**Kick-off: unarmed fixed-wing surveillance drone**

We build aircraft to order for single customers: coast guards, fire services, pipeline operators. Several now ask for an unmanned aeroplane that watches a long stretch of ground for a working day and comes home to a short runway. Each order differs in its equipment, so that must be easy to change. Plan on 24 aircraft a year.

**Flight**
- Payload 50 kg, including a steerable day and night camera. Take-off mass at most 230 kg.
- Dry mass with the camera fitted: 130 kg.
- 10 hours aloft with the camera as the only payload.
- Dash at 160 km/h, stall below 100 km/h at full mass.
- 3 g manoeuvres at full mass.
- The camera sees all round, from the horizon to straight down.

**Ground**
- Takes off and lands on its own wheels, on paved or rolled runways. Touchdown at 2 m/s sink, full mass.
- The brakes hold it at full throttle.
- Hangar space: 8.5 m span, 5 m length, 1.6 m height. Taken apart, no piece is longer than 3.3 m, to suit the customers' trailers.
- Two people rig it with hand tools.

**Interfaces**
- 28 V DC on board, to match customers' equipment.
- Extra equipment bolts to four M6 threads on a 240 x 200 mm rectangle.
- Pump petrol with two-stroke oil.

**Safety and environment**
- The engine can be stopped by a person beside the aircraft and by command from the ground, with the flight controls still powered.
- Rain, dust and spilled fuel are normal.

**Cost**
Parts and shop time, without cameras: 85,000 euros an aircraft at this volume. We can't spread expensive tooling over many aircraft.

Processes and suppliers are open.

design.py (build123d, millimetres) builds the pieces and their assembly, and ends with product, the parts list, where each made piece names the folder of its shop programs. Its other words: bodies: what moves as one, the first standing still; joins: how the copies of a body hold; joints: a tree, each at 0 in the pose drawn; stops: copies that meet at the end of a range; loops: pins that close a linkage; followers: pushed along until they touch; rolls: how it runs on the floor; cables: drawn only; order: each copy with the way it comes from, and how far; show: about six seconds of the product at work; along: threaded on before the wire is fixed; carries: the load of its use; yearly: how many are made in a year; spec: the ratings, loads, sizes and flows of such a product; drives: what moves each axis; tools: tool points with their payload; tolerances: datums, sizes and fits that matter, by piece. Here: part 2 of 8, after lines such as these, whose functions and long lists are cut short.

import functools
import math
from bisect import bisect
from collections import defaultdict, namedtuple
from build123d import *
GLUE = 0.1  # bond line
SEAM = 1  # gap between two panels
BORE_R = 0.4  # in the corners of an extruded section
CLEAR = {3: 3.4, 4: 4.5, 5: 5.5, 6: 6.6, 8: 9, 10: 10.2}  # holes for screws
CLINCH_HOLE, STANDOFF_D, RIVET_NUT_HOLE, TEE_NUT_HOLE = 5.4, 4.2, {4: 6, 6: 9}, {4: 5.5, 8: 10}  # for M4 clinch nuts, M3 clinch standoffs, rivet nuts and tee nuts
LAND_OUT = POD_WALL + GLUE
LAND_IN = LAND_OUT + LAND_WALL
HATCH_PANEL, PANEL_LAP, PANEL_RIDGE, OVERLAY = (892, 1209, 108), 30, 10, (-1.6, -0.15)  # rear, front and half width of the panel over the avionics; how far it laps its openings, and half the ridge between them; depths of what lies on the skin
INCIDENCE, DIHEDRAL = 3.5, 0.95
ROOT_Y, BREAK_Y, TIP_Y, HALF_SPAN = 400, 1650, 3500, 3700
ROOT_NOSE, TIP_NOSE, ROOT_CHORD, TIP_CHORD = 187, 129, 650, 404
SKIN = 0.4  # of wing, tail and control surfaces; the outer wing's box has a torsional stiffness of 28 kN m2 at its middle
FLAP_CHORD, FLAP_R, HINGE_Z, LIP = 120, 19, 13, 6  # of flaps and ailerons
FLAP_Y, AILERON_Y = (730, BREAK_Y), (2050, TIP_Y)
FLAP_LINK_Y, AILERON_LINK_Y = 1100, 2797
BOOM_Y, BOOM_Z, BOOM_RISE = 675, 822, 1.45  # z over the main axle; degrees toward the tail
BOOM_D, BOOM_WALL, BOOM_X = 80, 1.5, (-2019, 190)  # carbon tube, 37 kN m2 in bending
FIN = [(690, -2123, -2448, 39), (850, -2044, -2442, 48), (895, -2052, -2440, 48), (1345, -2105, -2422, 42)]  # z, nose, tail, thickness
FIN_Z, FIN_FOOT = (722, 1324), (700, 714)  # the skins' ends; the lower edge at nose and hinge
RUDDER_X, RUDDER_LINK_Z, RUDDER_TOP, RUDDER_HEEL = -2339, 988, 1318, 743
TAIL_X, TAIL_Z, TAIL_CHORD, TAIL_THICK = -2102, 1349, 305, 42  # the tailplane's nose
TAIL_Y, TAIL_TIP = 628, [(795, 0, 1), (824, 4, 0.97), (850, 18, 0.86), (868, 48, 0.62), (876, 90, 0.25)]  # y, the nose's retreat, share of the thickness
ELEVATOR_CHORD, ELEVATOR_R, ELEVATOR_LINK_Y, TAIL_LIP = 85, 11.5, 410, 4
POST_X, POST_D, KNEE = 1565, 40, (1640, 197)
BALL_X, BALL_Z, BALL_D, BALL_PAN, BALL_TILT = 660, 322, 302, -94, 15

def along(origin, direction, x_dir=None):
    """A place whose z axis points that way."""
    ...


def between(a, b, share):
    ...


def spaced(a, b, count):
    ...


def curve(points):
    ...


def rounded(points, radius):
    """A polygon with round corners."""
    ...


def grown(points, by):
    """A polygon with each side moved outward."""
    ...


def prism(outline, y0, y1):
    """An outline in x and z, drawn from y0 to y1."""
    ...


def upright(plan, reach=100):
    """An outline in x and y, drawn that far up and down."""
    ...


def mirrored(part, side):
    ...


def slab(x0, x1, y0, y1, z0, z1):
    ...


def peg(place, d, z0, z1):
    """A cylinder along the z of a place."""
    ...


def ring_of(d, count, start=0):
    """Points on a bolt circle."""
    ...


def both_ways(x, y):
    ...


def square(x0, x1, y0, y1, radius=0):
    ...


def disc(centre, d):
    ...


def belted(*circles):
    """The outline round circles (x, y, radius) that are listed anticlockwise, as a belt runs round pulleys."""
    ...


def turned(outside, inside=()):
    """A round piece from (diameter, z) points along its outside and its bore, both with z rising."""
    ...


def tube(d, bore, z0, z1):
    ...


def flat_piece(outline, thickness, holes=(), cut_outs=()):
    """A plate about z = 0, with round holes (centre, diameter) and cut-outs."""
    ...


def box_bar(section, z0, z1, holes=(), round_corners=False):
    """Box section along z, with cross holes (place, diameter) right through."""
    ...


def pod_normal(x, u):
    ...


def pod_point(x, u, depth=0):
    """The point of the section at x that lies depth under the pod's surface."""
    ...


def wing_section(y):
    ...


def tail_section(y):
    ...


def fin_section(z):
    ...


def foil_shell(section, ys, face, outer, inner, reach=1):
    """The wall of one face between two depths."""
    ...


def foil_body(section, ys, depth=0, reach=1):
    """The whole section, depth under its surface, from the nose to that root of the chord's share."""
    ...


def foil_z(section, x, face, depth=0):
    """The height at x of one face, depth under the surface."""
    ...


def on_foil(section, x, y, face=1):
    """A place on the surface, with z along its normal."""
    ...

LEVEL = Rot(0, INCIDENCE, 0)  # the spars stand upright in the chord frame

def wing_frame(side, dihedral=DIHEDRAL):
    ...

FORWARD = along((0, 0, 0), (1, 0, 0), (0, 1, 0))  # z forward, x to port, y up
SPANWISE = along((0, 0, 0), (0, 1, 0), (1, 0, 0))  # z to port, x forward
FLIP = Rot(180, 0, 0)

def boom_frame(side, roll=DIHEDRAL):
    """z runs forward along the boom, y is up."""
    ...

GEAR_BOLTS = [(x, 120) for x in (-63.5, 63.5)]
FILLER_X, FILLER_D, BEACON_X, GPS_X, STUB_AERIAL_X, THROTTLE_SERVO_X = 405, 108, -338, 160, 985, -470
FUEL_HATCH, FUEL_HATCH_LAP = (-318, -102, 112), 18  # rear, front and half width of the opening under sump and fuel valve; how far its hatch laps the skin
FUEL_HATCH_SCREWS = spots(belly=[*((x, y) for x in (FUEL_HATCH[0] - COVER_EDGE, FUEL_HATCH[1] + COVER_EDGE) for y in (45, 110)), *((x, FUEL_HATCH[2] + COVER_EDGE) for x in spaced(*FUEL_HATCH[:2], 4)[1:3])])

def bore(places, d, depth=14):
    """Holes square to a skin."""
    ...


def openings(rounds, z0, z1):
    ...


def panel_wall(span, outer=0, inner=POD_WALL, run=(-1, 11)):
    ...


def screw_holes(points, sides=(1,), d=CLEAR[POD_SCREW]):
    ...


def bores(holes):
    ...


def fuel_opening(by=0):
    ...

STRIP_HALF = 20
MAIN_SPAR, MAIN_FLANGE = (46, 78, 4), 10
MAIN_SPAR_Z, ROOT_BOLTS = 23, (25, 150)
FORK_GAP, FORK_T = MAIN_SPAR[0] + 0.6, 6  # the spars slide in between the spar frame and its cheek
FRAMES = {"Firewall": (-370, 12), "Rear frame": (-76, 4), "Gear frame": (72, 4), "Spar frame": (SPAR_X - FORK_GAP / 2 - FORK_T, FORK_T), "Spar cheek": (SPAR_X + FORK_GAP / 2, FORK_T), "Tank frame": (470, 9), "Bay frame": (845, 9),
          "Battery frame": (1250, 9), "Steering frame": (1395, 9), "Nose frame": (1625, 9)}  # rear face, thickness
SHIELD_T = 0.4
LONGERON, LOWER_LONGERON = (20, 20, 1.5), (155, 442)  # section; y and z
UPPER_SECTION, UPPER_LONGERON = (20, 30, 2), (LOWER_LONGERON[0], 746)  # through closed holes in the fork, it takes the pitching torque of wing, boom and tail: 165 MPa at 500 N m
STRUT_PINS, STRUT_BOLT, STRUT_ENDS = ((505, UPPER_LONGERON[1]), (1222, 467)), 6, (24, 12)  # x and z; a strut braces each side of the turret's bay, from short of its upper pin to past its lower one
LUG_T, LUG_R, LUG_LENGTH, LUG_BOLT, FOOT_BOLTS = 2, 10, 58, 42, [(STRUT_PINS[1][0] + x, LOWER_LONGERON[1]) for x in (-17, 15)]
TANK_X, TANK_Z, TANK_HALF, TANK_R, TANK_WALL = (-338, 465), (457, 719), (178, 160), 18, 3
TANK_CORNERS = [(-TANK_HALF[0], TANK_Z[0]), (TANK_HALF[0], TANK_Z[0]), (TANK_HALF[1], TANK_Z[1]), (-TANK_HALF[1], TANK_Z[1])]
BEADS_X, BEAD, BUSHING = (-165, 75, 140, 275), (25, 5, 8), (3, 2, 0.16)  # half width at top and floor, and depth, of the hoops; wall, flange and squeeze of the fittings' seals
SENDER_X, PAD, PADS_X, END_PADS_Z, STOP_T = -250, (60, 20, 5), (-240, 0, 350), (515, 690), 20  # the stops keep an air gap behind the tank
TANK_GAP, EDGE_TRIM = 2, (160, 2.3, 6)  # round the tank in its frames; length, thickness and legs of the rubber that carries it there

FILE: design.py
SUMP_X, SUMP_FLOOR, SUMP_TOP, SUMP_HALF, SUMP_R = (-313, -107), (413, 402), 452, 74, 10  # 1 l under the tank's rear end, where the fuel lies in a climb; a hose fills it from the front end in a descent
NECK_X, FRONT_OUTLET_X, DRAIN_X, SUMP_SIDE_PORT, SUMP_PADS = -284, 425, -135, (-150, 427), [(-225, 45), (-225, -45)]
BARB, HOSE_D, ELBOW = 8, 12, (16, 30)  # the fuel hose is 8 x 12; an elbow's rise and reach
FUEL_VALVE_AT = (SUMP_HALF + BUSHING[1] + ELBOW[0], 441)
RETURN_VALVE_AT, SUMP_RETURN_PORT = (-FUEL_VALVE_AT[0], FUEL_VALVE_AT[1]), (-205, 429.5)  # what the regulator spills goes back to the sump, whose neck lets its vapour up into the tank
PUMP_RETURN_AT = (-104, 544)  # y and z of the regulator's spill port
# The wing's root pins are ISO 7379 shoulder screws
SHOULDER_SCREW_D = 12  # shoulder diameter, h8
SHOULDER_SCREW_L = 60  # shoulder length, +0.25 / 0
SHOULDER_SCREW_M = 10  # thread, major diameter
SHOULDER_SCREW_PITCH = 1.5  # thread pitch
SHOULDER_SCREW_B = 16  # thread length below the shoulder, neck included
SHOULDER_SCREW_NECK = 7.91  # neck diameter between thread and shoulder
SHOULDER_SCREW_NECKW = 3  # neck length, without thread
SHOULDER_SCREW_RELIEF = 2  # grinding relief under the head, where the shoulder doesn't guide
SHOULDER_SCREW_HEAD = 18  # head diameter
SHOULDER_SCREW_K = 8  # head height
SHOULDER_SCREW_HEX = 6  # hexagon socket, across flats
SHOULDER_SCREW_SOCKET = 4.9  # socket depth
ROOT_PIN, ROOT_THREAD = (SHOULDER_SCREW_D, SHOULDER_SCREW_L), SHOULDER_SCREW_M
ROOT_HOLE, SPAR_HOLE = ROOT_PIN[0] + 0.05, ROOT_PIN[0] + 0.1  # reamed in the fork, and in the spars and their blocks
ROOT_SHIM = (18, 1.2)  # lets the nut seat on the shoulder, 0.2 off the fork
KEEPER, KEEPER_POCKET, KEEPER_SCREWS = (28, 14, 12), (16.6, 8.8, 1.6), [(-22, 0), (22, 0)]  # ends, waist and thickness; across flats, depth and corners
FORK_SPACER_D, FORK_SPACERS = 10, [(0, 799), (100, 745), (-100, 745)]  # the spars' ends stop on the middle one
FORK_DOWEL, FORK_DOWELS = (6, 60), [(124, 745), (-124, 745)]  # reamed in one jig with the root pins' holes; tight in the spar frame, sliding in the cheek
CHEEK_DOWEL = FORK_DOWEL[0] + 0.02
FORK_TOP = [(172, 845), (116, 845), (95, 866)]
REAR_SPAR, DRAG_SPAR_AT, DRAG_BOLT_Y = (20, 30, 1.2), (-297, -1), 140
GEAR_BLOCK, GEAR_BLOCK_Z, GEAR_SCREWS = (36, 28), 426, (-10, 10)
HARNESS, HARNESS_D, BRAKE_LEAD, PLUG_AT, PLUG_D = (45, 749), 26, (88, 425), (95, 757), 22  # the ways over and under the tank; the plugs in the tank frame
RAIL_Z, TAB, TAB_SLOT = LOWER_LONGERON[1] + LONGERON[1] / 2 + 1, 50, 6.5  # on the flanges of the rivet nuts in the lower longerons
PAYLOAD_MOUNT, BEAM, BEAM_REACH, PAYLOAD_HALF, PAYLOAD_TRAY_T = (25, 20), (20, 30, 1.5), 120, 167, 4  # the tray lies on two cross beams, and these on rubber
PAYLOAD_MOUNTS, PAYLOAD_NUTS = ([(BALL_X + x, y) for x, y in both_ways(BEAM_REACH, half)] for half in (LOWER_LONGERON[0], 100))  # further payload is bolted to the nuts
PAYLOAD_TRAY_Z = RAIL_Z + PAYLOAD_MOUNT[1] + BEAM[1] + PAYLOAD_TRAY_T
DRIVE_FLANGE = 6
PAN_Z = PAYLOAD_TRAY_Z - PAYLOAD_TRAY_T - DRIVE_FLANGE  # the turret hangs under the tray on four screws, and comes out through the belly
FLOOR_Z, DECK_Z, TRAY_T = 365, 473, 3  # tops of the battery's floor and the steering deck
NOSE_LONGERON, NOSE_LONGERON_Y, NOSE_LONGERON_X = (20, 40, 1.5), 90, (FRAMES["Bay frame"][0], 1775)  # they carry the nose leg and the batteries back to the lower longerons
BALLAST, BALLAST_T, BALLAST_PLATES, BALLAST_BOLTS = [(1806, 78), (1838, 76), (1876, 52)], 10, (2, 2), [(1836, 35), (1836, -35)]  # x and half width; plates under and on the floor, which come out as payload goes in
TRAY_MOUNTS, MOUNT = [(x, side * LOWER_LONGERON[0]) for x in (885, 1145) for side in (1, -1)], (15, 15)
ENGINE_FEET = [(side * 105, z) for side in (1, -1) for z in (585, 918)]
Unit = namedtuple("Unit", "size at grams label")
ON_FIREWALL = {"Fuel pump": Unit((110, 50, 50), (85, 530), 450, "fuel pump 28 V 60 W with filter, 3 bar regulator and return port")}
ON_TRAY = {"Flight computer": Unit((150, 110, 55), (975, 85), 1400, "flight computer 28 V 25 W, two CAN buses"), "Inertial unit": Unit((60, 60, 45), (1120, 110), 500, "inertial unit 28 V 5 W"),
           "Air data unit": Unit((60, 50, 30), (1200, 60), 200, "air data unit 28 V 2 W"), "Satellite receiver": Unit((70, 50, 26), (1120, 25), 250, "satellite receiver 28 V 3 W"),
           "Voltage regulator": Unit((100, 100, 55), (1180, -70), 1100, "rectifier and regulator 28 V 1 kW with battery charger")}
ON_PAYLOAD_TRAY = {"Engine controller": Unit((130, 100, 38), (650, -107), 600, "engine controller 28 V with ignition and injector drivers"),
                   "Brake unit": Unit((110, 70, 50), (650, 107), 550, "electro-hydraulic brake actuator with reservoir, 28 V 60 W, two outlets, 40 bar"),
                   "Transponder": Unit((70, 110, 40), (BALL_X - BEAM_REACH, 0), 500, "transponder 28 V 15 W"),
                   "Ball drive": Unit((70, 110, 30), (BALL_X + BEAM_REACH, 0), 300, "servo drive 28 V 10 A, 25 A peak, with turret controller, CAN")}
ON_BENCH = {"Tilt driver": Unit((56, 36, 22), (0, 88), 70, "servo drive 28 V 10 A, 25 A peak, with encoder and gyro inputs, CAN")}
ON_DECK = {"Radio": Unit((170, 70, 50), (1500, -72), 1500, "data link radio 28 V 60 W"), "Backup radio": Unit((130, 70, 40), (1475, 95), 800, "UHF backup radio 28 V 20 W")}
ON_FLOOR = {"Battery": Unit((132, 156, 212), (1327, 0), 7800, "sealed lead battery 24 V 12 Ah in a case, with fuse"),  # two 151 x 98 x 94 blocks, one on the other
            "Nose battery": Unit((164, 156, 110), (1718, 0), 5400, "sealed lead battery 24 V 9 Ah in a case, with fuse")}  # two 151 x 65 x 94 blocks; both stand forward against the engine's weight
UNITS, UNIT_FLANGE, UNIT_CORNER = {**ON_FIREWALL, **ON_TRAY, **ON_PAYLOAD_TRAY, **ON_BENCH, **ON_DECK, **ON_FLOOR}, 3, 16
BOARD, BOARD_AT, BOARD_HOLES, SPACER = (250, 110, 2.4), (1002, -70), both_ways(119, 49) + [(-31, 49), (-31, -49)], 9
TERMINALS = {"Engine": (-102, 42), "Starboard wing": (-75, 42), "Computer B": (-49, 42), "Computer A": (-12, 42), "Port wing": (13, 42), "Nose": (38, 42), "Payload": (63, 42), "Probe heater": (82, 42),
             "Landing lamp": (94, 42), "Lamps": (106, 42), "Switch signals": (118.5, 15), "Regulator": (100, -42), "Battery": (66, -42), "Brakes": (0, -42), "Backup radio": (-15, -42), "Radio": (-45, -42),
             "Run signal": (-66, -42), "Stop button": (-94, -42)}  # on the board
THROTTLE_SCREWS = [(42, 900), (42, 930)]


def unit_screws(unit):
    """The holes in a unit's base flange: four, or two in a small one."""
    corners = both_ways((unit.size[0] - UNIT_CORNER) / 2, (unit.size[1] - UNIT_CORNER) / 2)
    return corners if unit.grams > 700 else corners[::3]


def unit_holes(units):
    return [((unit.at[0] + x, unit.at[1] + y), CLINCH_HOLE) for unit in units.values() for x, y in unit_screws(unit)]


def frame_section(x0, x1, depth):
    """The pod's room as it is at both faces of a frame, seen from the front."""
    inner = lambda u: min((pod_point(x, u, depth) for x in (x0, x1)), key=lambda p: Vector(0, p.Y, p.Z).dot(Vector(pod_normal(x0, u))))
    port = [Vector(p.Y, p.Z) for p in map(inner, spaced(0, 10, 31))]
    return Face(Wire([curve([Vector(-p.X, p.Y) for p in port[::-1]]), curve(port)]))


def frame_outline(name, sill, top, half=172):
    """Against the skin and its keel strip up to the sill; above it, clear of the lands."""
    x0, thickness = FRAMES[name]
    keel = square(-STRIP_HALF - 1, STRIP_HALF + 1, 0, 430) - frame_section(x0, x0 + thickness, LAND_IN + GLUE)
    low = (frame_section(x0, x0 + thickness, LAND_OUT) & square(-300, 300, 0, sill)) - keel
    head = rounded([(-300, 500), (300, 500), (300, 738), (half, 738), (half, top), (-half, top), (-half, 738), (-300, 738)], 0) if top > 738 else square(-300, 300, sill - 20, top)
    return low + (frame_section(x0, x0 + thickness, LAND_IN + GLUE) & head) if top > sill else low


def tank_section(by=0, radius=TANK_R):
    return rounded(grown(TANK_CORNERS, by), radius and radius + by)


def lower_holes(open_by=0):
    """For the lower longerons; in a ring frame they are open toward the tank."""
    (y, z), half = LOWER_LONGERON, LONGERON[0] / 2 + GLUE
    return [square(side * y - half, side * y + half, z - half, z + half + open_by) for side in (1, -1)]


def upper_holes(play=GLUE):
    (y, z), (w, h, wall) = UPPER_LONGERON, UPPER_SECTION
    return [square(side * y - w / 2 - play, side * y + w / 2 + play, z - h / 2 - play, z + h / 2 + play, wall + BORE_R) for side in (1, -1)]


def either_side(points, d):
    return [((side * y, z), d) for y, z in points for side in (1, -1)]


def either_window(y0, y1, z0, z1):
    return [square(y0, y1, z0, z1, 12), square(-y1, -y0, z0, z1, 12)]


def spar_bolt(y, x=0, z=MAIN_SPAR_Z):
    """y and z of a bolt through a port spar."""
    return tuple((wing_frame(1) * LEVEL * Pos(x, y, z)).position)[1:]


def tab_slot(top, thickness, y=0, width=TAB):
    """A tray's tab lies on the slot's floor; glue fills the room above it."""
    return square(y - width / 2 - 0.1, y + width / 2 + 0.1, top - thickness, top - thickness + TAB_SLOT)


GEAR_HOLES = either_side([(GEAR_BOLTS[0][1] + y, GEAR_BLOCK_Z) for y in GEAR_SCREWS], CLEAR[6])
ROOT_HOLES = either_side([spar_bolt(y) for y in ROOT_BOLTS], ROOT_HOLE)
FORK_HOLES = ROOT_HOLES + [(at, CLEAR[6]) for at in FORK_SPACERS]
HARNESS_HOLES = either_side([HARNESS], HARNESS_D)
BRAKE_HOLES, HOSE_HOLES = either_side([BRAKE_LEAD], 14), [((-FUEL_VALVE_AT[0], SUMP_SIDE_PORT[1]), HOSE_D + 4)]
NOSE_WAY, LAMP_WAY = (92, 428), (-45, 345)
NOSE_HOLES = either_side([NOSE_WAY], 26)


def ring_cut_outs():
    return [tank_section(TANK_GAP), *lower_holes(8), *upper_holes()]


FIREWALL_SCREWS = {8: ENGINE_FEET, 4: THROTTLE_SCREWS + [(-y, z) for (y, z), _ in unit_holes(ON_FIREWALL)]}


def firewall_holes(sizes):
    return [*((at, sizes[d]) for d, points in FIREWALL_SCREWS.items() for at in points), *either_side([HARNESS, FUEL_VALVE_AT], PLUG_D + 0.5)]


def make_firewall():
    """The engine's feet stand outboard of its windows, which the fire shield closes."""
    x0, thickness = FRAMES["Firewall"]
    windows = [square(-50, 50, 440, 490, 20), square(-60, 60, 570, 660, 25), square(-60, 60, 785, 875, 25)]
    return flat_piece(frame_section(x0, x0 + thickness, LAND_IN + 2 * GLUE), thickness, firewall_holes(TEE_NUT_HOLE), [*lower_holes(), *upper_holes(), *windows])


def make_fire_shield():
    x0 = FRAMES["Firewall"][0]
    return flat_piece(frame_section(x0 - SHIELD_T, x0, LAND_IN + 1.5), SHIELD_T, firewall_holes(CLEAR))


def make_rear_frame():
    holes = [*GEAR_HOLES, *HARNESS_HOLES, *HOSE_HOLES, *either_side([spar_bolt(DRAG_BOLT_Y, *DRAG_SPAR_AT)], CLEAR[8])]
    return flat_piece(frame_outline("Rear frame", 665, 792), FRAMES["Rear frame"][1], holes, [*ring_cut_outs(), square(-60, 60, 410, 438, 12), *either_window(70, 120, 736, 777)])


def make_gear_frame():
    return flat_piece(frame_outline("Gear frame", 600, 600), FRAMES["Gear frame"][1], [*GEAR_HOLES, *BRAKE_HOLES], [*ring_cut_outs()[:3], square(-60, 60, 405, 436, 15)])


def fork_room(bottom):
    """The fork's plates are deepest between the inner pins, where they carry the whole root moment."""
    edge = [(300, bottom), (300, FORK_TOP[0][1]), *FORK_TOP[1:]]
    return rounded([*edge, *((-y, z) for y, z in edge[::-1])], 0)


def keeper_frame(side):
    """On the cheek's front, midway between one side's root pins, with x along the spar."""
    return Pos(front_of("Spar cheek"), 0) * FORWARD * Pos(side * spar_bolt(sum(ROOT_BOLTS) / 2)[0], spar_bolt(sum(ROOT_BOLTS) / 2)[1]) * Rot(0, 0, side * DIHEDRAL)


def make_spar_frame():
    outline = frame_outline("Spar frame", 655, FORK_TOP[-1][1], FORK_TOP[0][0]) & fork_room(300)
    dowels, windows = [(at, FORK_DOWEL[0] - PIN_PRESS) for at in FORK_DOWELS], either_window(104, 136, 404, 438)
    return flat_piece(outline, FORK_T, FORK_HOLES + HARNESS_HOLES + BRAKE_HOLES + dowels, [*ring_cut_outs(), square(-60, 60, 400, 436, 15), *windows])


def make_spar_cheek():
    x0, half = FRAMES["Spar cheek"][0], FORK_TOP[0][0]
    outline = frame_section(x0, x0 + FORK_T, LAND_IN + GLUE) & square(-half, half, TANK_Z[1] + 3, 900, 8) & fork_room(700)
    dowels = [(at, CHEEK_DOWEL) for at in FORK_DOWELS]
    tapped = [(tuple((keeper_frame(side) * Pos(*at)).position)[1:], 5) for side in (1, -1) for at in KEEPER_SCREWS]
    return flat_piece(outline, FORK_T, FORK_HOLES + HARNESS_HOLES + dowels + tapped, upper_holes(1.5 * GLUE))


def make_fork_spacer():
    return tube(FORK_SPACER_D, CLEAR[6], 0, FORK_GAP)


KEEPER_NUTS, KEEPER_BORE = [(way * (ROOT_BOLTS[1] - ROOT_BOLTS[0]) / 2, 0) for way in (1, -1)], 15.5


def keeper_outline():
    ends, waist, _ = KEEPER
    return square(KEEPER_NUTS[1][0], KEEPER_NUTS[0][0], -waist / 2, waist / 2) + [disc(at, ends) for at in KEEPER_NUTS]


def keeper_pockets():
    flats, _, corner = KEEPER_POCKET
    return [Pos(*at) * rounded(ring_of(flats / math.cos(math.radians(30)), 6), corner) for at in KEEPER_NUTS]


def keeper_blank():
    return Pos(0, 0, KEEPER[2] / 2) * flat_piece(keeper_outline(), KEEPER[2], [*((at, KEEPER_BORE) for at in KEEPER_NUTS), *((at, CLEAR[5]) for at in KEEPER_SCREWS)])


def make_nut_keeper():
    """A double spanner, screwed to the cheek. The nuts of two root pins float in it, so that the pins are fitted from behind with one tool."""
    with BuildPart() as keeper:
        add(keeper_blank())
        with BuildSketch():
            add(keeper_pockets())
        extrude(amount=KEEPER_POCKET[1], mode=Mode.SUBTRACT)
    return keeper.part


def make_tank_frame():
    holes = [*either_side([PLUG_AT], PLUG_D + 0.5), *HARNESS_HOLES, *BRAKE_HOLES]
    windows = [square(-145, -25, 500, 695, 25), square(25, 145, 500, 695, 25), square(-60, 60, 395, 470, 20)]
    return flat_piece(frame_outline("Tank frame", 684, 785), FRAMES["Tank frame"][1], holes, [*lower_holes(), *upper_holes(), *windows])


def nose_frame(name, sill, top, holes=(), cut_outs=()):
    """A frame on the nose longerons, with a window between them."""
    w, h, _ = NOSE_LONGERON
    slots = [square(y - w / 2 - GLUE, y + w / 2 + GLUE, FLOOR_Z - GLUE, FLOOR_Z + h + GLUE) for y in (NOSE_LONGERON_Y, -NOSE_LONGERON_Y)]
    return flat_piece(frame_outline(name, sill, top), FRAMES[name][1], holes, [*slots, square(-62, 62, FLOOR_Z + 22, 450, 20), *cut_outs])


def make_bay_frame():
    return nose_frame("Bay frame", 490, 490, NOSE_HOLES, lower_holes())


def make_battery_frame():
    return nose_frame("Battery frame", 480, 480, (), [*lower_holes(), tab_slot(FLOOR_Z, TRAY_T)])


FLOOR_HALF = 92


def shelf_slots():
    return [tab_slot(FLOOR_Z, TRAY_T, width=2 * FLOOR_HALF), *(tab_slot(DECK_Z, TRAY_T, y) for y in (-70, 70))]


def make_steering_frame():
    return nose_frame("Steering frame", 468, 490, NOSE_HOLES, shelf_slots())


def make_nose_frame():
    return nose_frame("Nose frame", 464, 490, [*NOSE_HOLES, (LAMP_WAY, 12)], shelf_slots())


def front_of(name):
    return sum(FRAMES[name])


def tabbed(rear, front, half, tabs):
    """A tray between two frames, with a tab through each at every y."""
    outline = square(front_of(rear), FRAMES[front][0], -half, half)
    return outline + [square(FRAMES[rear][0], front_of(front), y - TAB / 2, y + TAB / 2) for y in tabs]


DRIVE_BOLTS = ring_of(93, 4, 45)
HEADSET_D = 58


def make_payload_tray():
    """The pan drive comes up through it; its screws sit in slots round that opening."""
    reach = BEAM_REACH + BEAM[0] / 2 + 2
    outline = square(-reach, reach, -PAYLOAD_HALF, PAYLOAD_HALF, 6) + square(-BEAM_REACH - 38, BEAM_REACH + 38, -60, 60, 6)
    opening = disc((0, 0), DRIVE_D + 2) + [belted((0.8 * x, 0.8 * y, CLEAR[4] / 2), (x, y, CLEAR[4] / 2)) for x, y in DRIVE_BOLTS]
    holes = [*unit_holes(ON_PAYLOAD_TRAY), *((at, CLEAR[6]) for at in PAYLOAD_MOUNTS), *((at, RIVET_NUT_HOLE[6] + 5) for at in PAYLOAD_NUTS)]
    windows = [square(x0, x1, side * 109 - 39, side * 109 + 39, 15) for x0, x1 in ((-48, 28), (58, 100)) for side in (1, -1)]
    return flat_piece(Pos(BALL_X, 0) * outline, PAYLOAD_TRAY_T, holes, [Pos(BALL_X, 0) * cut_out for cut_out in (opening, *windows)])


def top_holes(section, zs, d):
    """In the top wall of a box section."""
    return [(along((0, section[1] / 2, z), (0, 1, 0)), d) for z in zs]


BEAM_HOLES = [(along((0, 0, y), (0, 1, 0)), CLEAR[6]) for _, y in PAYLOAD_MOUNTS[:2]]
BEAM_NUT_HOLES = top_holes(BEAM, [y for _, y in PAYLOAD_NUTS[:2]], RIVET_NUT_HOLE[6])


def make_payload_beam():
    with BuildPart() as beam:
        add(box_bar(BEAM, -PAYLOAD_HALF, PAYLOAD_HALF, BEAM_HOLES))
        add([peg(place, d, -5, 5) for place, d in BEAM_NUT_HOLES], mode=Mode.SUBTRACT)
    return beam.part


def make_avionics_tray():
    board = [((BOARD_AT[0] + x, BOARD_AT[1] + y), STANDOFF_D) for x, y in BOARD_HOLES]
    edge = [(872, 165), (TRAY_MOUNTS[-1][0] + 12, 165), (TRAY_MOUNTS[-1][0] + 12, 122), (1238, 122)]  # drawn in beside the struts' feet
    windows = [square(895, 1105, -105, -35, 20), square(922, 1028, 52, 118, 20), square(895, 1065, -10, 24, 12), square(1152, 1208, -98, -42, 20)]
    return flat_piece(rounded([*edge, *((x, -y) for x, y in edge[::-1])], 10), TRAY_T, [*((at, CLEAR[4]) for at in TRAY_MOUNTS), *unit_holes(ON_TRAY), *board], windows)


def ballast_outline(rear=()):
    edge = [*rear, *BALLAST]
    return rounded([*edge, *((x, -y) for x, y in edge[::-1])], 4)


def make_battery_floor():
    rear = front_of("Battery frame")
    outline = ballast_outline([(rear, FLOOR_HALF), (NOSE_LONGERON_X[1], FLOOR_HALF)]) + square(FRAMES["Battery frame"][0], rear, -TAB / 2, TAB / 2)
    windows = [square(1415, 1520, -65, 65, 20), square(1282, 1372, -52, 52, 20), square(1662, 1770, -48, 48, 20)]
    return flat_piece(outline, TRAY_T, [((POST_X, 0), HEADSET_D + GLUE), *unit_holes(ON_FLOOR), *((at, CLEAR[8]) for at in BALLAST_BOLTS)], windows)


def make_ballast_plate():
    return flat_piece(ballast_outline(), BALLAST_T, [(at, CLEAR[8]) for at in BALLAST_BOLTS])


LOWER_LONGERON_X, UPPER_LONGERON_X = (FRAMES["Firewall"][0], front_of("Battery frame")), (FRAMES["Firewall"][0], STRUT_PINS[0][0] + 15)
LONGERON_HOLES = [hole for d, mounts in ((4, TRAY_MOUNTS), (6, PAYLOAD_MOUNTS)) for hole in top_holes(LONGERON, [x for x, _ in mounts[::2]], RIVET_NUT_HOLE[d])]


def cross_holes(zs):
    """For the struts' bolts, through both sides of a box section."""
    return [(along((0, 0, z), (1, 0, 0)), STRUT_BOLT + 0.1) for z in zs]


STRUT_RUN = Vector(STRUT_PINS[1]) - Vector(STRUT_PINS[0])
STRUT_SPAN = (STRUT_ENDS[0], round(STRUT_RUN.length) + STRUT_ENDS[1])
FOOT_HOLES, HEAD_HOLES, STRUT_HOLES = cross_holes(x for x, _ in FOOT_BOLTS), cross_holes([STRUT_PINS[0][0]]), cross_holes([LUG_BOLT, STRUT_RUN.length])


def make_lower_longeron():
    with BuildPart() as longeron:
        add(box_bar(LONGERON, *LOWER_LONGERON_X, FOOT_HOLES))
        add([peg(place, d, -5, 5) for place, d in LONGERON_HOLES], mode=Mode.SUBTRACT)
    return longeron.part


def make_upper_longeron():
    return box_bar(UPPER_SECTION, *UPPER_LONGERON_X, HEAD_HOLES, round_corners=True)


def make_bay_strut():
    """With the lower longeron it carries the nose across the turret's bay. Unpinned above, it swings clear of the trays."""
    return box_bar(LONGERON, *STRUT_SPAN, STRUT_HOLES)


def make_strut_lug():
    return flat_piece(belted((0, 0, LUG_R), (LUG_LENGTH, 0, LUG_R)), LUG_T, [((x, 0), STRUT_BOLT + 0.1) for x in (0, LUG_BOLT)])


def make_strut_foot():
    holes = [*FOOT_BOLTS, STRUT_PINS[1]]
    return flat_piece(belted(*((*at, LUG_R) for at in holes)), LUG_T, [(at, STRUT_BOLT + 0.1) for at in holes])


def make_nose_longeron():
    return box_bar(NOSE_LONGERON, *NOSE_LONGERON_X)


def under_sump(x, y=0):
    slope = (SUMP_FLOOR[1] - SUMP_FLOOR[0]) / (SUMP_X[1] - SUMP_X[0])
    return along((x, y, SUMP_FLOOR[0] + slope * (x - SUMP_X[0])), (slope, 0, -1), (1, 0, slope))


def beside_sump(side, way=-1, at=SUMP_SIDE_PORT):
    """The outlet lies to port and the return to starboard, and both point aft, to their valves; the inlet lies to starboard and points forward."""
    return along((at[0], side * SUMP_HALF, at[1]), (0, side, 0), (way, 0, 0))


TANK_PORTS = {"Filler": (Pos(FILLER_X, 0, TANK_Z[1]), 25), "Fuel sender": (Pos(SENDER_X, 0, TANK_Z[1]), 12), "Sump neck": (Pos(NECK_X, 0, TANK_Z[0]) * FLIP, 25),
              "Tank outlet": (along((FRONT_OUTLET_X, 0, TANK_Z[0]), (0, 0, -1), (-1, 0, 0)), 12)}
SUMP_PORTS = {"Sump neck": (Pos(NECK_X, 0, SUMP_TOP), 25), "Tank outlet": (beside_sump(1), 12), "Sump inlet": (beside_sump(-1, 1), 12), "Drain valve": (under_sump(DRAIN_X), 12),
              "Sump return": (beside_sump(-1, at=SUMP_RETURN_PORT), 12)}
TANK_HOLES, SUMP_HOLES = ([(place, stem + 2 * BUSHING[0]) for place, stem in ports.values()] for ports in (TANK_PORTS, SUMP_PORTS))


def tank_body(depth=0):
    with BuildPart() as body:
        with BuildSketch(Plane.YZ.offset(TANK_X[0] + depth)):
            add(tank_section(-depth, 0))
        extrude(amount=TANK_X[1] - TANK_X[0] - 2 * depth)
        fillet(body.edges(), TANK_R - depth)
        top, floor, sunk = BEAD
        flank = (top - floor) / sunk
        top, floor = (half + depth * math.tan(math.atan(1 / flank) / 2) for half in (top, floor))
        for x in BEADS_X:
            hoop = [Plane.YZ.offset(x + dx) * tank_section(by - depth).outer_wire() for dx, by in ((-top - flank, 1), (-floor, -sunk), (floor, -sunk), (top + flank, 1))]
            add(slab(x - top - 1, x + top + 1, -200, 200, TANK_Z[0] - 10, TANK_Z[1] + 10) - Solid.make_loft(hoop, ruled=True), mode=Mode.SUBTRACT)
    return body.part


def sump_body(depth=0):
    with BuildPart() as body:
        with BuildSketch(Plane.XZ):
            add(rounded(grown([*zip(SUMP_X, SUMP_FLOOR), (SUMP_X[1], SUMP_TOP), (SUMP_X[0], SUMP_TOP)], -depth), 0))
        extrude(amount=SUMP_HALF - depth, both=True)
        fillet(body.edges(), SUMP_R - depth)
    return body.part


def make_vessel(body, holes):
    with BuildPart() as vessel:
        add(body())
        add(body(TANK_WALL), mode=Mode.SUBTRACT)
        add([peg(place, d, -6, 2) for place, d in holes], mode=Mode.SUBTRACT)
    return vessel.part


def make_fuel_tank():
    return make_vessel(tank_body, TANK_HOLES)


def make_sump():
    return make_vessel(sump_body, SUMP_HOLES)


FUEL_HATCH_RIM, DRAIN_HOLE = (1, 2, 8), 12  # gap to the skin, thickness and height


def make_fuel_hatch():
    """It carries the sump on two pads. Its rim keeps drips off the skin, and they leave beside the drain valve's spout."""
    span, (gap, wall, height), run = (FUEL_HATCH[0] - FUEL_HATCH_LAP, FUEL_HATCH[1] + FUEL_HATCH_LAP), FUEL_HATCH_RIM, (-3, 3)
    column = lambda plan: upright(plan, 500)
    seats = [under_sump(*at) * slab(-PAD[0] / 2, PAD[0] / 2, -PAD[1] / 2, PAD[1] / 2, PAD[2], 30) for at in SUMP_PADS]
    with BuildPart() as hatch:
        add(panel_wall(span, *OVERLAY, run) & column(fuel_opening(FUEL_HATCH_LAP)))
        add(panel_wall(span, sum(OVERLAY) / 2, height, run) & column(fuel_opening(-gap) - fuel_opening(-gap - wall)))
        add([panel_wall(span, sum(OVERLAY) / 2, 2 * height, run) & seat for seat in seats])
        add([*bores(screw_holes(FUEL_HATCH_SCREWS, (1, -1))), peg(under_sump(DRAIN_X), DRAIN_HOLE, 0, 30)], mode=Mode.SUBTRACT)
    return hatch.part


def make_tank_pad(thickness=PAD[2]):
    return flat_piece(square(-PAD[0] / 2, PAD[0] / 2, -PAD[1] / 2, PAD[1] / 2, 3), thickness)


def make_edge_trim(plate):
    """It rides on a frame's edge, which lies along x at z = 0."""
    length, thickness, legs = EDGE_TRIM
    with BuildPart() as trim:
        with BuildSketch(Plane.YZ):
            add(square(-plate / 2 - 1.5, plate / 2 + 1.5, -legs, thickness, 1))
            Rectangle(plate, 2 * legs, align=(Align.CENTER, Align.MAX), mode=Mode.SUBTRACT)
        extrude(amount=length / 2, both=True)
    return trim.part

def make_distribution_board():
    with BuildPart() as board:
        with BuildSketch():
            Rectangle(*BOARD[:2])
            with Locations(BOARD_HOLES):
                Circle(1.6, mode=Mode.SUBTRACT)
        extrude(amount=BOARD[2])
    return board.part


# ---------------------------------------------------------------- Servo linkages
# A linkage has its origin on the hinge: y along the hinge, x toward the servo, z toward the horn. The pushrod lies in y = 0.
Servo = namedtuple("Servo", "thick wide long nose grams rated peak")
SERVOS = {"Wing servo": Servo(30, 62, 100, 15, 560, 10, 20), "Tail servo": Servo(26, 54, 74, 15, 270, 4, 8), "Throttle servo": Servo(20, 44, 60, 11, 130, 2, 4)}
ARMS = {"Long": 45, "Short": 32, "Stub": 24}  # a servo's arm and its horn are equally long
ARM_Y, HORN_T, SERVO_RIB_Y, SERVO_RIB_T = 4.5, 8, 15, 3
SERVO_FACE, SERVO_SHAFT = SERVO_RIB_Y + SERVO_RIB_T, (9, 6.5)  # the shaft's diameter and its width across two flats
SHAFT_END, ARM_WASHER = SERVO_FACE - ARM_Y - 0.5, (12, 1)  # the shaft ends inside its arm, so that screw and washer clamp the arm on the shoulder
EYE_D, EYE_W, BALL_END_D, SHANK, ROD_THREAD = 14, 5.3, 9.5, 24, 9  # M4 rod ends with shouldered balls
HINGE_ROD, EYE_REACH, NOTCH = 4, 26, (10, 11)  # the notch's width, and its depth behind the hinge
HATCH_T, LID_GAP = 1.5, 0.1  # the lids of flaps and elevator; room for the sealing tape under them, which is not drawn
SKEW = math.degrees(math.atan2(TIP_NOSE - TIP_CHORD - ROOT_NOSE + ROOT_CHORD, TIP_Y - ROOT_Y))
DROOP = math.degrees(math.atan2(HINGE_Z, FLAP_CHORD))


def hinge_x(y):
    return wing_section(y)[0] - wing_section(y)[1] + FLAP_CHORD


def wing_hinge(y, side=1):
    return Pos(hinge_x(y), side * y, HINGE_Z) * Rot(0, 0, -side * SKEW)


def elevator_hinge(y, side=1):
    return Pos(ELEVATOR_CHORD - TAIL_CHORD, side * y, 0)


def rudder_hinge(z, side=1):
    return Pos(RUDDER_X, z, 0)


Link = namedtuple("Link", "servo arm reach rise rake hand section hinge y face lip hump", defaults=[None] * 6)
LINKS = {
    "Flap": Link("Wing servo", "Long", 70, -6, -17, -1, wing_section, wing_hinge, FLAP_LINK_Y, -1, LIP, [(34, 10), (30, 52), (96, 52), (132, 18), (132, 10)]),
    "Aileron": Link("Wing servo", "Stub", 69, 13, 0, 1, wing_section, wing_hinge, AILERON_LINK_Y, 1, LIP),
    "Elevator": Link("Tail servo", "Short", 90, 0, 0, 1, tail_section, elevator_hinge, ELEVATOR_LINK_Y, 1, TAIL_LIP, [(24, 5), (10, 20), (-22, 28), (-8, 43), (108, 43), (132, 24), (132, 5)]),
    "Rudder": Link("Tail servo", "Stub", 90, 2, 0, -1, fin_section, rudder_hinge, RUDDER_LINK_Z, 1, TAIL_LIP),
    "Steering": Link("Wing servo", "Long", 100, 0, 0, -1),
    "Throttle": Link("Throttle servo", "Long", 210, -10, 0, 1),
}
# A flush lid lies on a doubler in the skin's window. Rear, front, near and far edge, about the linkage:
FLUSH_LIDS, LID_CORNER, DOUBLER_LAP = {"Aileron": (49, 130, -29, 153), "Rudder": (49, 150, 28, 126)}, 5, 9
LID_SCREWS = {"Aileron": [(x, y) for x in (57, 112) for y in (-21, 145)], "Rudder": [(x, y) for x in (57, 142) for y in spaced(46, 118, 5)]}
ROD_SLOT, ROD_SLOT_END = (-8, 14), {"Aileron": 90, "Rudder": 112}
# The fairings over arm, rod and horn, as runs of sections: x, middle, half width, top
FAIRINGS = {"Aileron": ([(19, 3, 5, 36), (23, 3, 12, 49), (33, 3, 14.5, 58), (50, 3, 15, 61), (68, 3, 14.5, 56), (83, 3, 13.5, 48), (91, 3, 10, 42), (95, 3, 4, 37)],
                        [(-22, 3, 4, 29), (-16, 3, 11.5, 34), (-4, 3, 12.5, 36.5), (15, 3, 12.5, 38), (36, 3, 12.5, 41)]),
            "Rudder": ([(-38, 8, 2.5, 31), (-28, 5.5, 7.5, 33.5), (-16, 3, 11.8, 36), (15, 3, 12.4, 37.5), (60, 3, 12.6, 38.5), (100, 3, 12.4, 38.5), (118, 3, 11, 34), (131, 3, 7, 28), (138, 3, 2.5, 23)],)}
FAIRING_WALL, FAIRING_RELIEF = 1.2, {"Aileron": (21.5, 0.22), "Rudder": (17.5, 0.31)}  # the line that the surface sweeps behind the hinge: its height there, and its slope


def link_frame(link, side=1):
    return link.hinge(link.y, side) * (FLIP if link.face < 0 else Location())


def link_plan(link, points):
    """Points (x, y) of a linkage, in the plan of its port wing."""
    return [tuple((link_frame(link) * Pos(x, link.hand * y)).position)[:2] for x, y in points]


def arm_tip(link):
    rake = math.radians(link.rake)
    return ARMS[link.arm] * math.sin(rake), ARMS[link.arm] * math.cos(rake)


def servo_screws(servo):
    return [(x, z * (servo.thick / 2 - 5)) for x in (14, servo.wide - servo.nose - 5) for z in (1, -1)]


def servo_holes(link):
    return [((link.reach, link.rise), 16), *(((link.reach + x, link.rise + z), CLEAR[3]) for x, z in servo_screws(SERVOS[link.servo]))]


def servo_room(link):
    """Rear, front and far edge of the opening through which a servo comes out, once its shaft is drawn from the rib."""
    servo = SERVOS[link.servo]
    return link.reach - servo.nose - 5, link.reach + servo.wide - servo.nose + 5, SERVO_FACE + servo.long + 16


def lid_corners(name, by=0):
    rear, front, near, far = FLUSH_LIDS[name]
    return [(rear - by, near - by), (front + by, near - by), (front + by, far + by), (rear - by, far + by)]


def lid_plan(name, by=0):
    return rounded(link_plan(LINKS[name], lid_corners(name, by)), LID_CORNER + by)


def servo_window(name):
    """The slot for horn and rod, and the opening that it leads into, from the cove round to the cove."""
    link, (near, far) = LINKS[name], ROD_SLOT
    rear, front, end = servo_room(link)
    points = [(link.lip, -11), (front, -11), (front, end), (rear, end), (rear, 16), (link.lip, 16)]
    if name in FLUSH_LIDS:
        lid = lid_corners(name, SEAM / 2)
        ahead = [(lid[0][0], near), *lid, (lid[0][0], far)] if name == "Aileron" else [(ROD_SLOT_END[name], near), (ROD_SLOT_END[name], far)]
        points = [(link.lip, near), *ahead, (link.lip, far)]
    points = link_plan(link, points)
    return points if points[0][1] < points[-1][1] else points[::-1]


def hatch_screws(name):
    link = LINKS[name]
    _, front, end = servo_room(link)
    corners = [(x, y) for y in (-21, end + 11) for x in (57, front - 10)]
    return [on_foil(link.section, x, y, link.face) for x, y in link_plan(link, LID_SCREWS.get(name, corners))]


def lid_span(name):
    """The stations between which the skin runs straight, round a linkage."""
    y = LINKS[name].y
    return [FIN[1][0] - 30, FIN[1][0], FIN[2][0], y + 30] if name == "Rudder" else (y - 190, y + 190)


def make_servo_hatch(name, side=1):
    """The lid over a flap's or the elevator's servo, with the blister over its arm."""
    link = LINKS[name]
    shoulder = max(link.hump, key=lambda p: (p[1], -p[0]))
    across, (_, front, end) = lambda y0, y1: sorted((link.hand * y0, link.hand * y1)), servo_room(link)
    room = [(-60, 0), (-60, shoulder[1] - 1.6), *grown(link.hump, -1.6)[link.hump.index(shoulder) + 1:-1], (link.hump[-1][0] - 1.6, 0)]
    with BuildPart() as hatch:
        add(foil_shell(link.section, lid_span(name), link.face, -HATCH_T - LID_GAP, -LID_GAP))
        add(upright(rounded(link_plan(link, [(30, -29), (front + 8, -29), (front + 8, end + 19), (30, end + 19)]), 8)), mode=Mode.INTERSECT)
        add(link_frame(link) * prism(rounded(link.hump, 5), *across(-11.6, 16.6)) - foil_body(link.section, lid_span(name), -0.9))
        add(link_frame(link) * prism(rounded(room, 0), *across(-10, 15)), mode=Mode.SUBTRACT)
        add(bore(hatch_screws(name), CLEAR[4], 5), mode=Mode.SUBTRACT)
    return mirrored(hatch.part, side)


def flush_plan(name, doubler):
    """The outline of a flush lid, or of the doubler under it; the aileron's rod comes out through both."""
    link, (near, far) = LINKS[name], ROD_SLOT
    (rear, front, end), (a, b, c, d) = servo_room(link), lid_corners(name, DOUBLER_LAP * doubler)
    if name == "Rudder":
        return rounded(link_plan(link, [a, b, c, d]), LID_CORNER)
    slot = [(rear + 3, far), (rear + 3, end), (front - 3, end), (front - 3, near - 3), (a[0], near - 3)] if doubler else [(ROD_SLOT_END[name], far), (ROD_SLOT_END[name], near), (a[0], near)]
    return rounded(link_plan(link, [a, b, c, d, (a[0], far), *slot]), 3)


def doubler_opening():
    """The rudder's servo comes out through it."""
    link = LINKS["Rudder"]
    rear, front, end = servo_room(link)
    return rounded(link_plan(link, [(rear, SERVO_FACE + 14), (front - 1, SERVO_FACE + 14), (front - 1, end + 2), (rear, end + 2)]), 3)


def flush_wall(doubler):
    return [(SKIN + GLUE) * doubler + depth for depth in (0, SKIN)]


def make_flush_lid(name, doubler=False, side=1):
    with BuildPart() as lid:
        add(foil_shell(LINKS[name].section, lid_span(name), 1, *flush_wall(doubler)))
        add(upright(flush_plan(name, doubler)), mode=Mode.INTERSECT)
        if doubler and name == "Rudder":
            add(upright(doubler_opening()), mode=Mode.SUBTRACT)
        add(bore(hatch_screws(name), CLEAR[4], 5), mode=Mode.SUBTRACT)
    return mirrored(lid.part, side)


def spindle(rows, hand, depth=0):
    """Along x, through sections with a half-round top; its hollow stops short of both ends, and is set forward under a steep tail."""

    def wire(x, middle, half, top):
        at, r = lambda y, z: Vector(x, hand * (middle + y), z), half - depth
        arch = Edge.make_three_point_arc(at(-r, top - half), at(0, top - depth), at(r, top - half))
        return Wire([arch, *Wire.make_polygon([arch @ 1, at(r, -depth), at(-r, -depth), arch @ 0], close=False).edges()])

    body = Solid.make_loft([wire(x + depth * (x < rows[0][0] + 15), *rest) for x, *rest in rows])
    return body & slab(rows[0][0] + 2 * depth, rows[-1][0] - 2 * depth, -50, 50, -10, 100) if depth else body


def make_rod_fairing(name, side=1):
    """It is bedded on the skin or the lid, and its tail reaches over the horn."""
    link, (height, slope) = LINKS[name], FAIRING_RELIEF[name]
    relief = rounded([(link.lip, -10), (link.lip, height - slope * link.lip), (-50, height + 50 * slope), (-50, -10)], 0)
    with BuildPart() as fairing:
        for rows in FAIRINGS[name]:
            add(link_frame(link) * spindle(rows, link.hand))
        for rows in FAIRINGS[name]:
            add(link_frame(link) * spindle(rows, link.hand, FAIRING_WALL), mode=Mode.SUBTRACT)
        add(foil_body(link.section, (link.y - 30, link.y + 30), -GLUE), mode=Mode.SUBTRACT)
        add(link_frame(link) * prism(relief, -30, 30), mode=Mode.SUBTRACT)
    return mirrored(fairing.part, side)


# A control surface is one sheet, rolled round its nose and bonded to itself along the trailing edge, on ribs that carry the hinge rod.
SURFACE_LAP, SURFACE_RIB_T, RIB_PITCH, HORN_TAIL, RUDDER_RIB = 7, 2, 200, 20, 4  # the rudder's horn runs on as a rib of this height
PROFILES = {"Wing": (FLAP_R, FLAP_CHORD - SURFACE_LAP), "Tail": (ELEVATOR_R, ELEVATOR_CHORD - SURFACE_LAP)}  # the nose's radius; where the two faces meet
SURFACE_KIND = {"Flap": "Wing", "Aileron": "Wing", "Elevator": "Tail", "Rudder": "Tail"}
LAP_HALF = SKIN + GLUE / 2


def surface_slope(kind):
    """The angle, from aft, at which a face leaves the nose."""
    radius, knee = PROFILES[kind]
    return math.atan2(LAP_HALF, knee) + math.acos(radius / math.hypot(knee, LAP_HALF))


def surface_outline(kind, depth=0, chord=150):
    """The section about the hinge, depth under the surface, back to that chord."""
    (radius, knee), slope = PROFILES[kind], surface_slope(kind)
    r, half = radius - depth, max(LAP_HALF - depth, GLUE / 2)
    x, z, meet = -r * math.cos(slope), r * math.sin(slope), (half * math.sin(slope) - r) / math.cos(slope)
    tail = Wire.make_polygon([(x, z), (meet, half), (-200, half), (-200, -half), (meet, -half), (x, -z)], close=False)
    return Face(Wire([Edge.make_three_point_arc((x, -z), (r, 0), (x, z)), *tail.edges()])) & square(-chord, 30, -30, 30)


def surface_half(kind, x):
    """Half the thickness, that far behind the hinge."""
    slope = surface_slope(kind)
    return max((PROFILES[kind][0] - x * math.cos(slope)) / math.sin(slope), LAP_HALF)


def rudder_chord(z):
    return RUDDER_X - (fin_section(z)[0] - fin_section(z)[1])


def horn_outline(name):
    """The surface's nose, with an arm to the rod end; the rudder's runs on over the skin to the trailing edge."""
    link, kind, chord = LINKS[name], SURFACE_KIND[name], rudder_chord(RUDDER_LINK_Z)
    outline = Rot(0, 0, DROOP * link.face * (kind == "Wing")) * surface_outline(kind, 0, HORN_TAIL) + belted((0, 0, PROFILES[kind][0] * 0.75), (*arm_tip(link), 6))
    if name == "Rudder":
        over = lambda x, by: (-x, surface_half(kind, x) + by)
        knee = PROFILES[kind][1]
        outline += rounded([(0, 0), over(0, RUDDER_RIB), over(knee, RUDDER_RIB), over(chord, RUDDER_RIB), *(over(x, 2 * GLUE) for x in (chord, knee, HORN_TAIL)), (-HORN_TAIL, 0)], 0)
    return outline


def set_screw_seat(name):
    """Where the hole for the hinge rod's set screw opens, on the face away from the horn."""
    return along((0, -PROFILES[SURFACE_KIND[name]][0], 0), (0, -1, 0))


def make_horn(name):
    seat = set_screw_seat(name)
    with BuildPart() as horn:
        add(flat_piece(horn_outline(name), HORN_T, [((0, 0), HINGE_ROD + 0.2), (arm_tip(LINKS[name]), 4)]))
        add(peg(seat, 4, seat.position.Y, 1), mode=Mode.SUBTRACT)
    return horn.part


def make_surface_rib(kind):
    radius, knee = PROFILES[kind]
    window = belted(*((-x, 0, round(surface_half(kind, x) - 4, 1)) for x in (0.48 * knee, radius + 1)))
    return flat_piece(surface_outline(kind, SKIN + GLUE, 0.82 * knee), SURFACE_RIB_T, [((0, 0), HINGE_ROD + 0.2)], [window])


END_GAP = 3
HINGES = {"Flap": (790, 1200, 1585), "Aileron": (2130, 2700, 3420), "Elevator": (-560, 0, 560), "Rudder": (770, 1040, 1280)}
SURFACE_SPAN = {"Flap": (FLAP_Y[0] + END_GAP, FLAP_Y[1] - END_GAP), "Aileron": (AILERON_Y[0] + END_GAP, AILERON_Y[1] - END_GAP), "Elevator": (END_GAP - TAIL_Y, TAIL_Y - END_GAP), "Rudder": (FIN_FOOT[1] + 8, RUDDER_TOP)}


def on_hinge(name, y):
    """The distance along a hinge from its linkage, or from the middle of the elevator."""
    return y if name == "Elevator" else (y - LINKS[name].y) / math.cos(math.radians(SKEW * (name != "Rudder")))


def horn_stations(name):
    middle = ARM_Y + HORN_T / 2
    return {"Elevator": [side * (ELEVATOR_LINK_Y + middle) for side in (1, -1)], "Rudder": [-middle]}.get(name, [middle])


def surface_notches(name):
    """(start and end along the hinge, depth behind it) for hinge eyes and horns; the aileron's rod end dips into its notch too."""
    eyes = [(on_hinge(name, y) - NOTCH[0] / 2, on_hinge(name, y) + NOTCH[0] / 2, NOTCH[1]) for y in HINGES[name]]
    horns = [(ROD_SLOT[0] if name == "Aileron" else z - HORN_T / 2 - GLUE, z + HORN_T / 2 + GLUE, HORN_TAIL + GLUE) for z in horn_stations(name)]
    return sorted(eyes + horns)


def surface_plan(name):
    """x and the distance along the hinge; the ends of flap and aileron lie in the line of flight."""
    (z0, z1), kind = rod_span(name), SURFACE_KIND[name]
    if name == "Rudder":
        tail = [(-rudder_chord(z), on_hinge(name, z)) for z in (RUDDER_TOP, RUDDER_HEEL)]
        return [(20, on_hinge(name, FIN_FOOT[1])), (20, z1), *tail, (-8, on_hinge(name, FIN_FOOT[1]))]
    chord, mitre = PROFILES[kind][1] + SURFACE_LAP, math.tan(math.radians(SKEW)) * (kind == "Wing")
    return [(x, z + x * mitre) for x, z in ((30, z0), (30, z1), (-chord, z1), (-chord, z0))]


def surface_ribs(name):
    """A rib stands at each end, except at the rudder's foot, and on each side of a notch, and others share the bays between them."""
    (z0, z1), half = rod_span(name), SURFACE_RIB_T / 2
    low, high = {"Rudder": (None, z1), "Elevator": (z0, z1)}.get(name, (z0 + 2, z1 - 6))
    ends, ribs = [low, *(z for notch in surface_notches(name) for z in notch[:2]), high], []
    for start, end in zip(ends[::2], ends[1::2]):
        ribs += [end - half] if start is None else spaced(start + half, end - half, math.ceil((end - start) / RIB_PITCH) + 1)
    return ribs


def make_surface(name):
    """The skin of flap, aileron, elevator or rudder, along z."""
    (z0, z1), kind = rod_span(name), SURFACE_KIND[name]
    with BuildPart() as surface:
        with BuildSketch(Plane.XY.offset(z0 - 20)):
            add(surface_outline(kind))
            add(surface_outline(kind, SKIN, 160), mode=Mode.SUBTRACT)
        extrude(amount=z1 - z0 + 40)
        add(prism(rounded(surface_plan(name), 0), -50, 50), mode=Mode.INTERSECT)
        add([slab(-depth, 30, -30, 30, start, end) for start, end, depth in surface_notches(name)], mode=Mode.SUBTRACT)
    return surface.part


def rod_span(name):
    return [on_hinge(name, y) for y in SURFACE_SPAN[name]]


def make_hinge_rod(name):
    return turned([(HINGE_ROD, z) for z in rod_span(name)])


HINGE_BUSH, EYE_HIGH, EYE_FOOT, EYE_WEB, EYE_HEAD = (8, 8), 16, (28, 3), 4, 12  # the bush's diameter and length; the bracket's height, its foot, web and head
HINGE_SEAT = HINGE_BUSH[0] - 0.015
EYE_SCREWS, HINGE_PLATE = [(0, -9), (0, 9)], (28, 6, 0.4)  # the plate's length and thickness, and its gap to the spar's flanges


def hinge_section():
    """A tee, along the hinge and back from the spar."""
    (foot, thick), head = EYE_FOOT, EYE_REACH - EYE_HEAD / 2
    half = [(foot / 2, 0), (foot / 2, thick), (EYE_WEB / 2, thick), (EYE_WEB / 2, head), (HINGE_BUSH[1] / 2, head), (HINGE_BUSH[1] / 2, head + EYE_HEAD)]
    return rounded([*half, *((-y, z) for y, z in half[::-1])], 2 * BORE_R)


def make_hinge_bracket():
    """Its two screws go in from behind, where they can be reached with the surface off."""
    with BuildPart() as bracket:
        with BuildSketch(Plane.YZ):
            add(hinge_section())
        extrude(amount=EYE_HIGH / 2, both=True)
        add([peg(Pos(0, 0, EYE_REACH) * SPANWISE, HINGE_SEAT, -5, 5), *openings([(at, CLEAR[4]) for at in EYE_SCREWS], 0, EYE_FOOT[1])], mode=Mode.SUBTRACT)
    return bracket.part


def make_hinge_plate(spar):
    """Bonded behind a bracket inside the spar, whose height it fills, so that the bracket's moment reaches the flanges."""
    length, thick, gap = HINGE_PLATE
    half = spar[1] / 2 - spar[2] - gap
    return flat_piece(square(-half, half, -length / 2, length / 2, 1), thick, [(at, 4) for at in EYE_SCREWS])


# ---------------------------------------------------------------- Wing
RIB_T, CUTTER_R, TRIM_R = 4, 6.5, 4
OUTER_SPAR, OUTER_SPAR_Z, OUTER_SPAR_Y = (28, 45), 19, (1375, 3476)  # an I-beam, milled from bar
INNER_SPAR_Y, SLEEVE_Y, LOCK_Y = (5.5, BREAK_Y - 3), (1370, BREAK_Y - 3), 1510
SPAR_TAPER, SPAR_CORNER = [(200, MAIN_SPAR[1]), (720, 71), (INNER_SPAR_Y[1], 64)], 1  # y and height: the inner spar's flanges are milled thinner as the moment falls
SPAR_BORE = (MAIN_SPAR[0] - 2 * MAIN_SPAR[2], MAIN_SPAR[1] - 2 * MAIN_FLANGE)
BOOM_IN_WING = wing_frame(1).inverse() * boom_frame(1)
CRADLE, CRADLE_X, CRADLE_SCREWS = (86, 30, -58, -31), (-90, 80), ((-8, -47), (8, -47))  # width, length, bottom and top about the boom's axis
BOOM_RIBS = [BOOM_IN_WING.position.Y + way * (CRADLE[0] + RIB_T) / 2 for way in (-1, 1)]
WING_RIBS = {"Root rib": 408, "Inner boom rib": BOOM_RIBS[0], "Outer boom rib": BOOM_RIBS[1], "Rib 4": 980, "Rib 5": 1330, "Rib 6": 1640,
             "Rib 7": 1658, "Rib 8": 2042, "Rib 9": 2380, "Rib 10": 2660, "Rib 11": 3080, "Rib 12": 3470}
HALF_RIBS = ("Rib 4", "Rib 5", "Rib 9", "Rib 10", "Rib 11")  # they stand between the spars, inside the foam
STUB_RIBS, CABLE_WAY, CABLE_HOLE = (215, 390), (-38, 20), 14
PANELS = {"inner": ((ROOT_Y + SEAM, BREAK_Y - SEAM / 2), "Flap"), "outer": ((BREAK_Y + SEAM / 2, TIP_Y - SEAM / 2), "Aileron")}
COMPASS = (-240, 1480, 150, 34, 26)  # blister on the starboard wing: x, y, length, width, height
COMPASS_AT, COMPASS_HOLE, BOLT_WAY = (COMPASS[0] + 16, COMPASS[1]), 12, 20  # the compass stands ahead of the flap's spar
RIB_FACE, BOOM_RIB_ROOM = RIB_T / 2 + GLUE, 9  # the foam stops short of the screws in the boom's ribs
CORE_BAYS = {"root": (WING_RIBS["Root rib"] + RIB_FACE, BOOM_RIBS[0] - BOOM_RIB_ROOM), "inner": (BOOM_RIBS[1] + BOOM_RIB_ROOM, WING_RIBS["Rib 6"] - RIB_FACE),
             "outer": (WING_RIBS["Rib 7"] + RIB_FACE, WING_RIBS["Rib 12"] - RIB_FACE)}
TRAILING_BAYS = {"inner": CORE_BAYS["root"], "outer": (CORE_BAYS["outer"][0], WING_RIBS["Rib 8"] - RIB_FACE)}
INCIDENCE_AT, INCIDENCE_PIN, PIN_BUSH = (-205, 15), (12, 30), (16, 22, 2, 10)  # the pin across the panels' break; its bushes' barrel, flange, flange's thickness and barrel's length


def inner_spar(y):
    """Its width and height at y."""
    (y0, h0), (y1, h1) = SPAR_TAPER[:2] if y < SPAR_TAPER[1][0] else SPAR_TAPER[1:]
    return MAIN_SPAR[0], between(h0, h1, max(y - y0, 0) / (y1 - y0))


def boom_cut_out():
    """Where the boom comes out through the upper skin, in plan."""
    section, axis = wing_section(BOOM_Y), Plane(BOOM_IN_WING)
    front, rows = (BOOM_IN_WING * Pos(0, BOOM_D / 2, BOOM_X[1])).position.X + 2, []
    for x in range(round(front), -440, -2):
        off = min(abs(axis.to_local_coords(Vector(x, axis.origin.Y, foil_z(section, x, 1, depth))).Y) for depth in (-0.5, SKIN + 0.5))
        if off < BOOM_D / 2 + 0.3:
            rows.append((x, math.sqrt((BOOM_D / 2 + 1.3) ** 2 - off**2)))
    rows = [rows[round((len(rows) - 1) * share)] for share in (0, 0.1, 0.25, 0.4, 0.52, 0.64, 0.76, 0.86, 0.94, 1)]
    return rounded([*((x, axis.origin.Y + half) for x, half in rows), *((x, axis.origin.Y - half) for x, half in rows[::-1])], CUTTER_R)
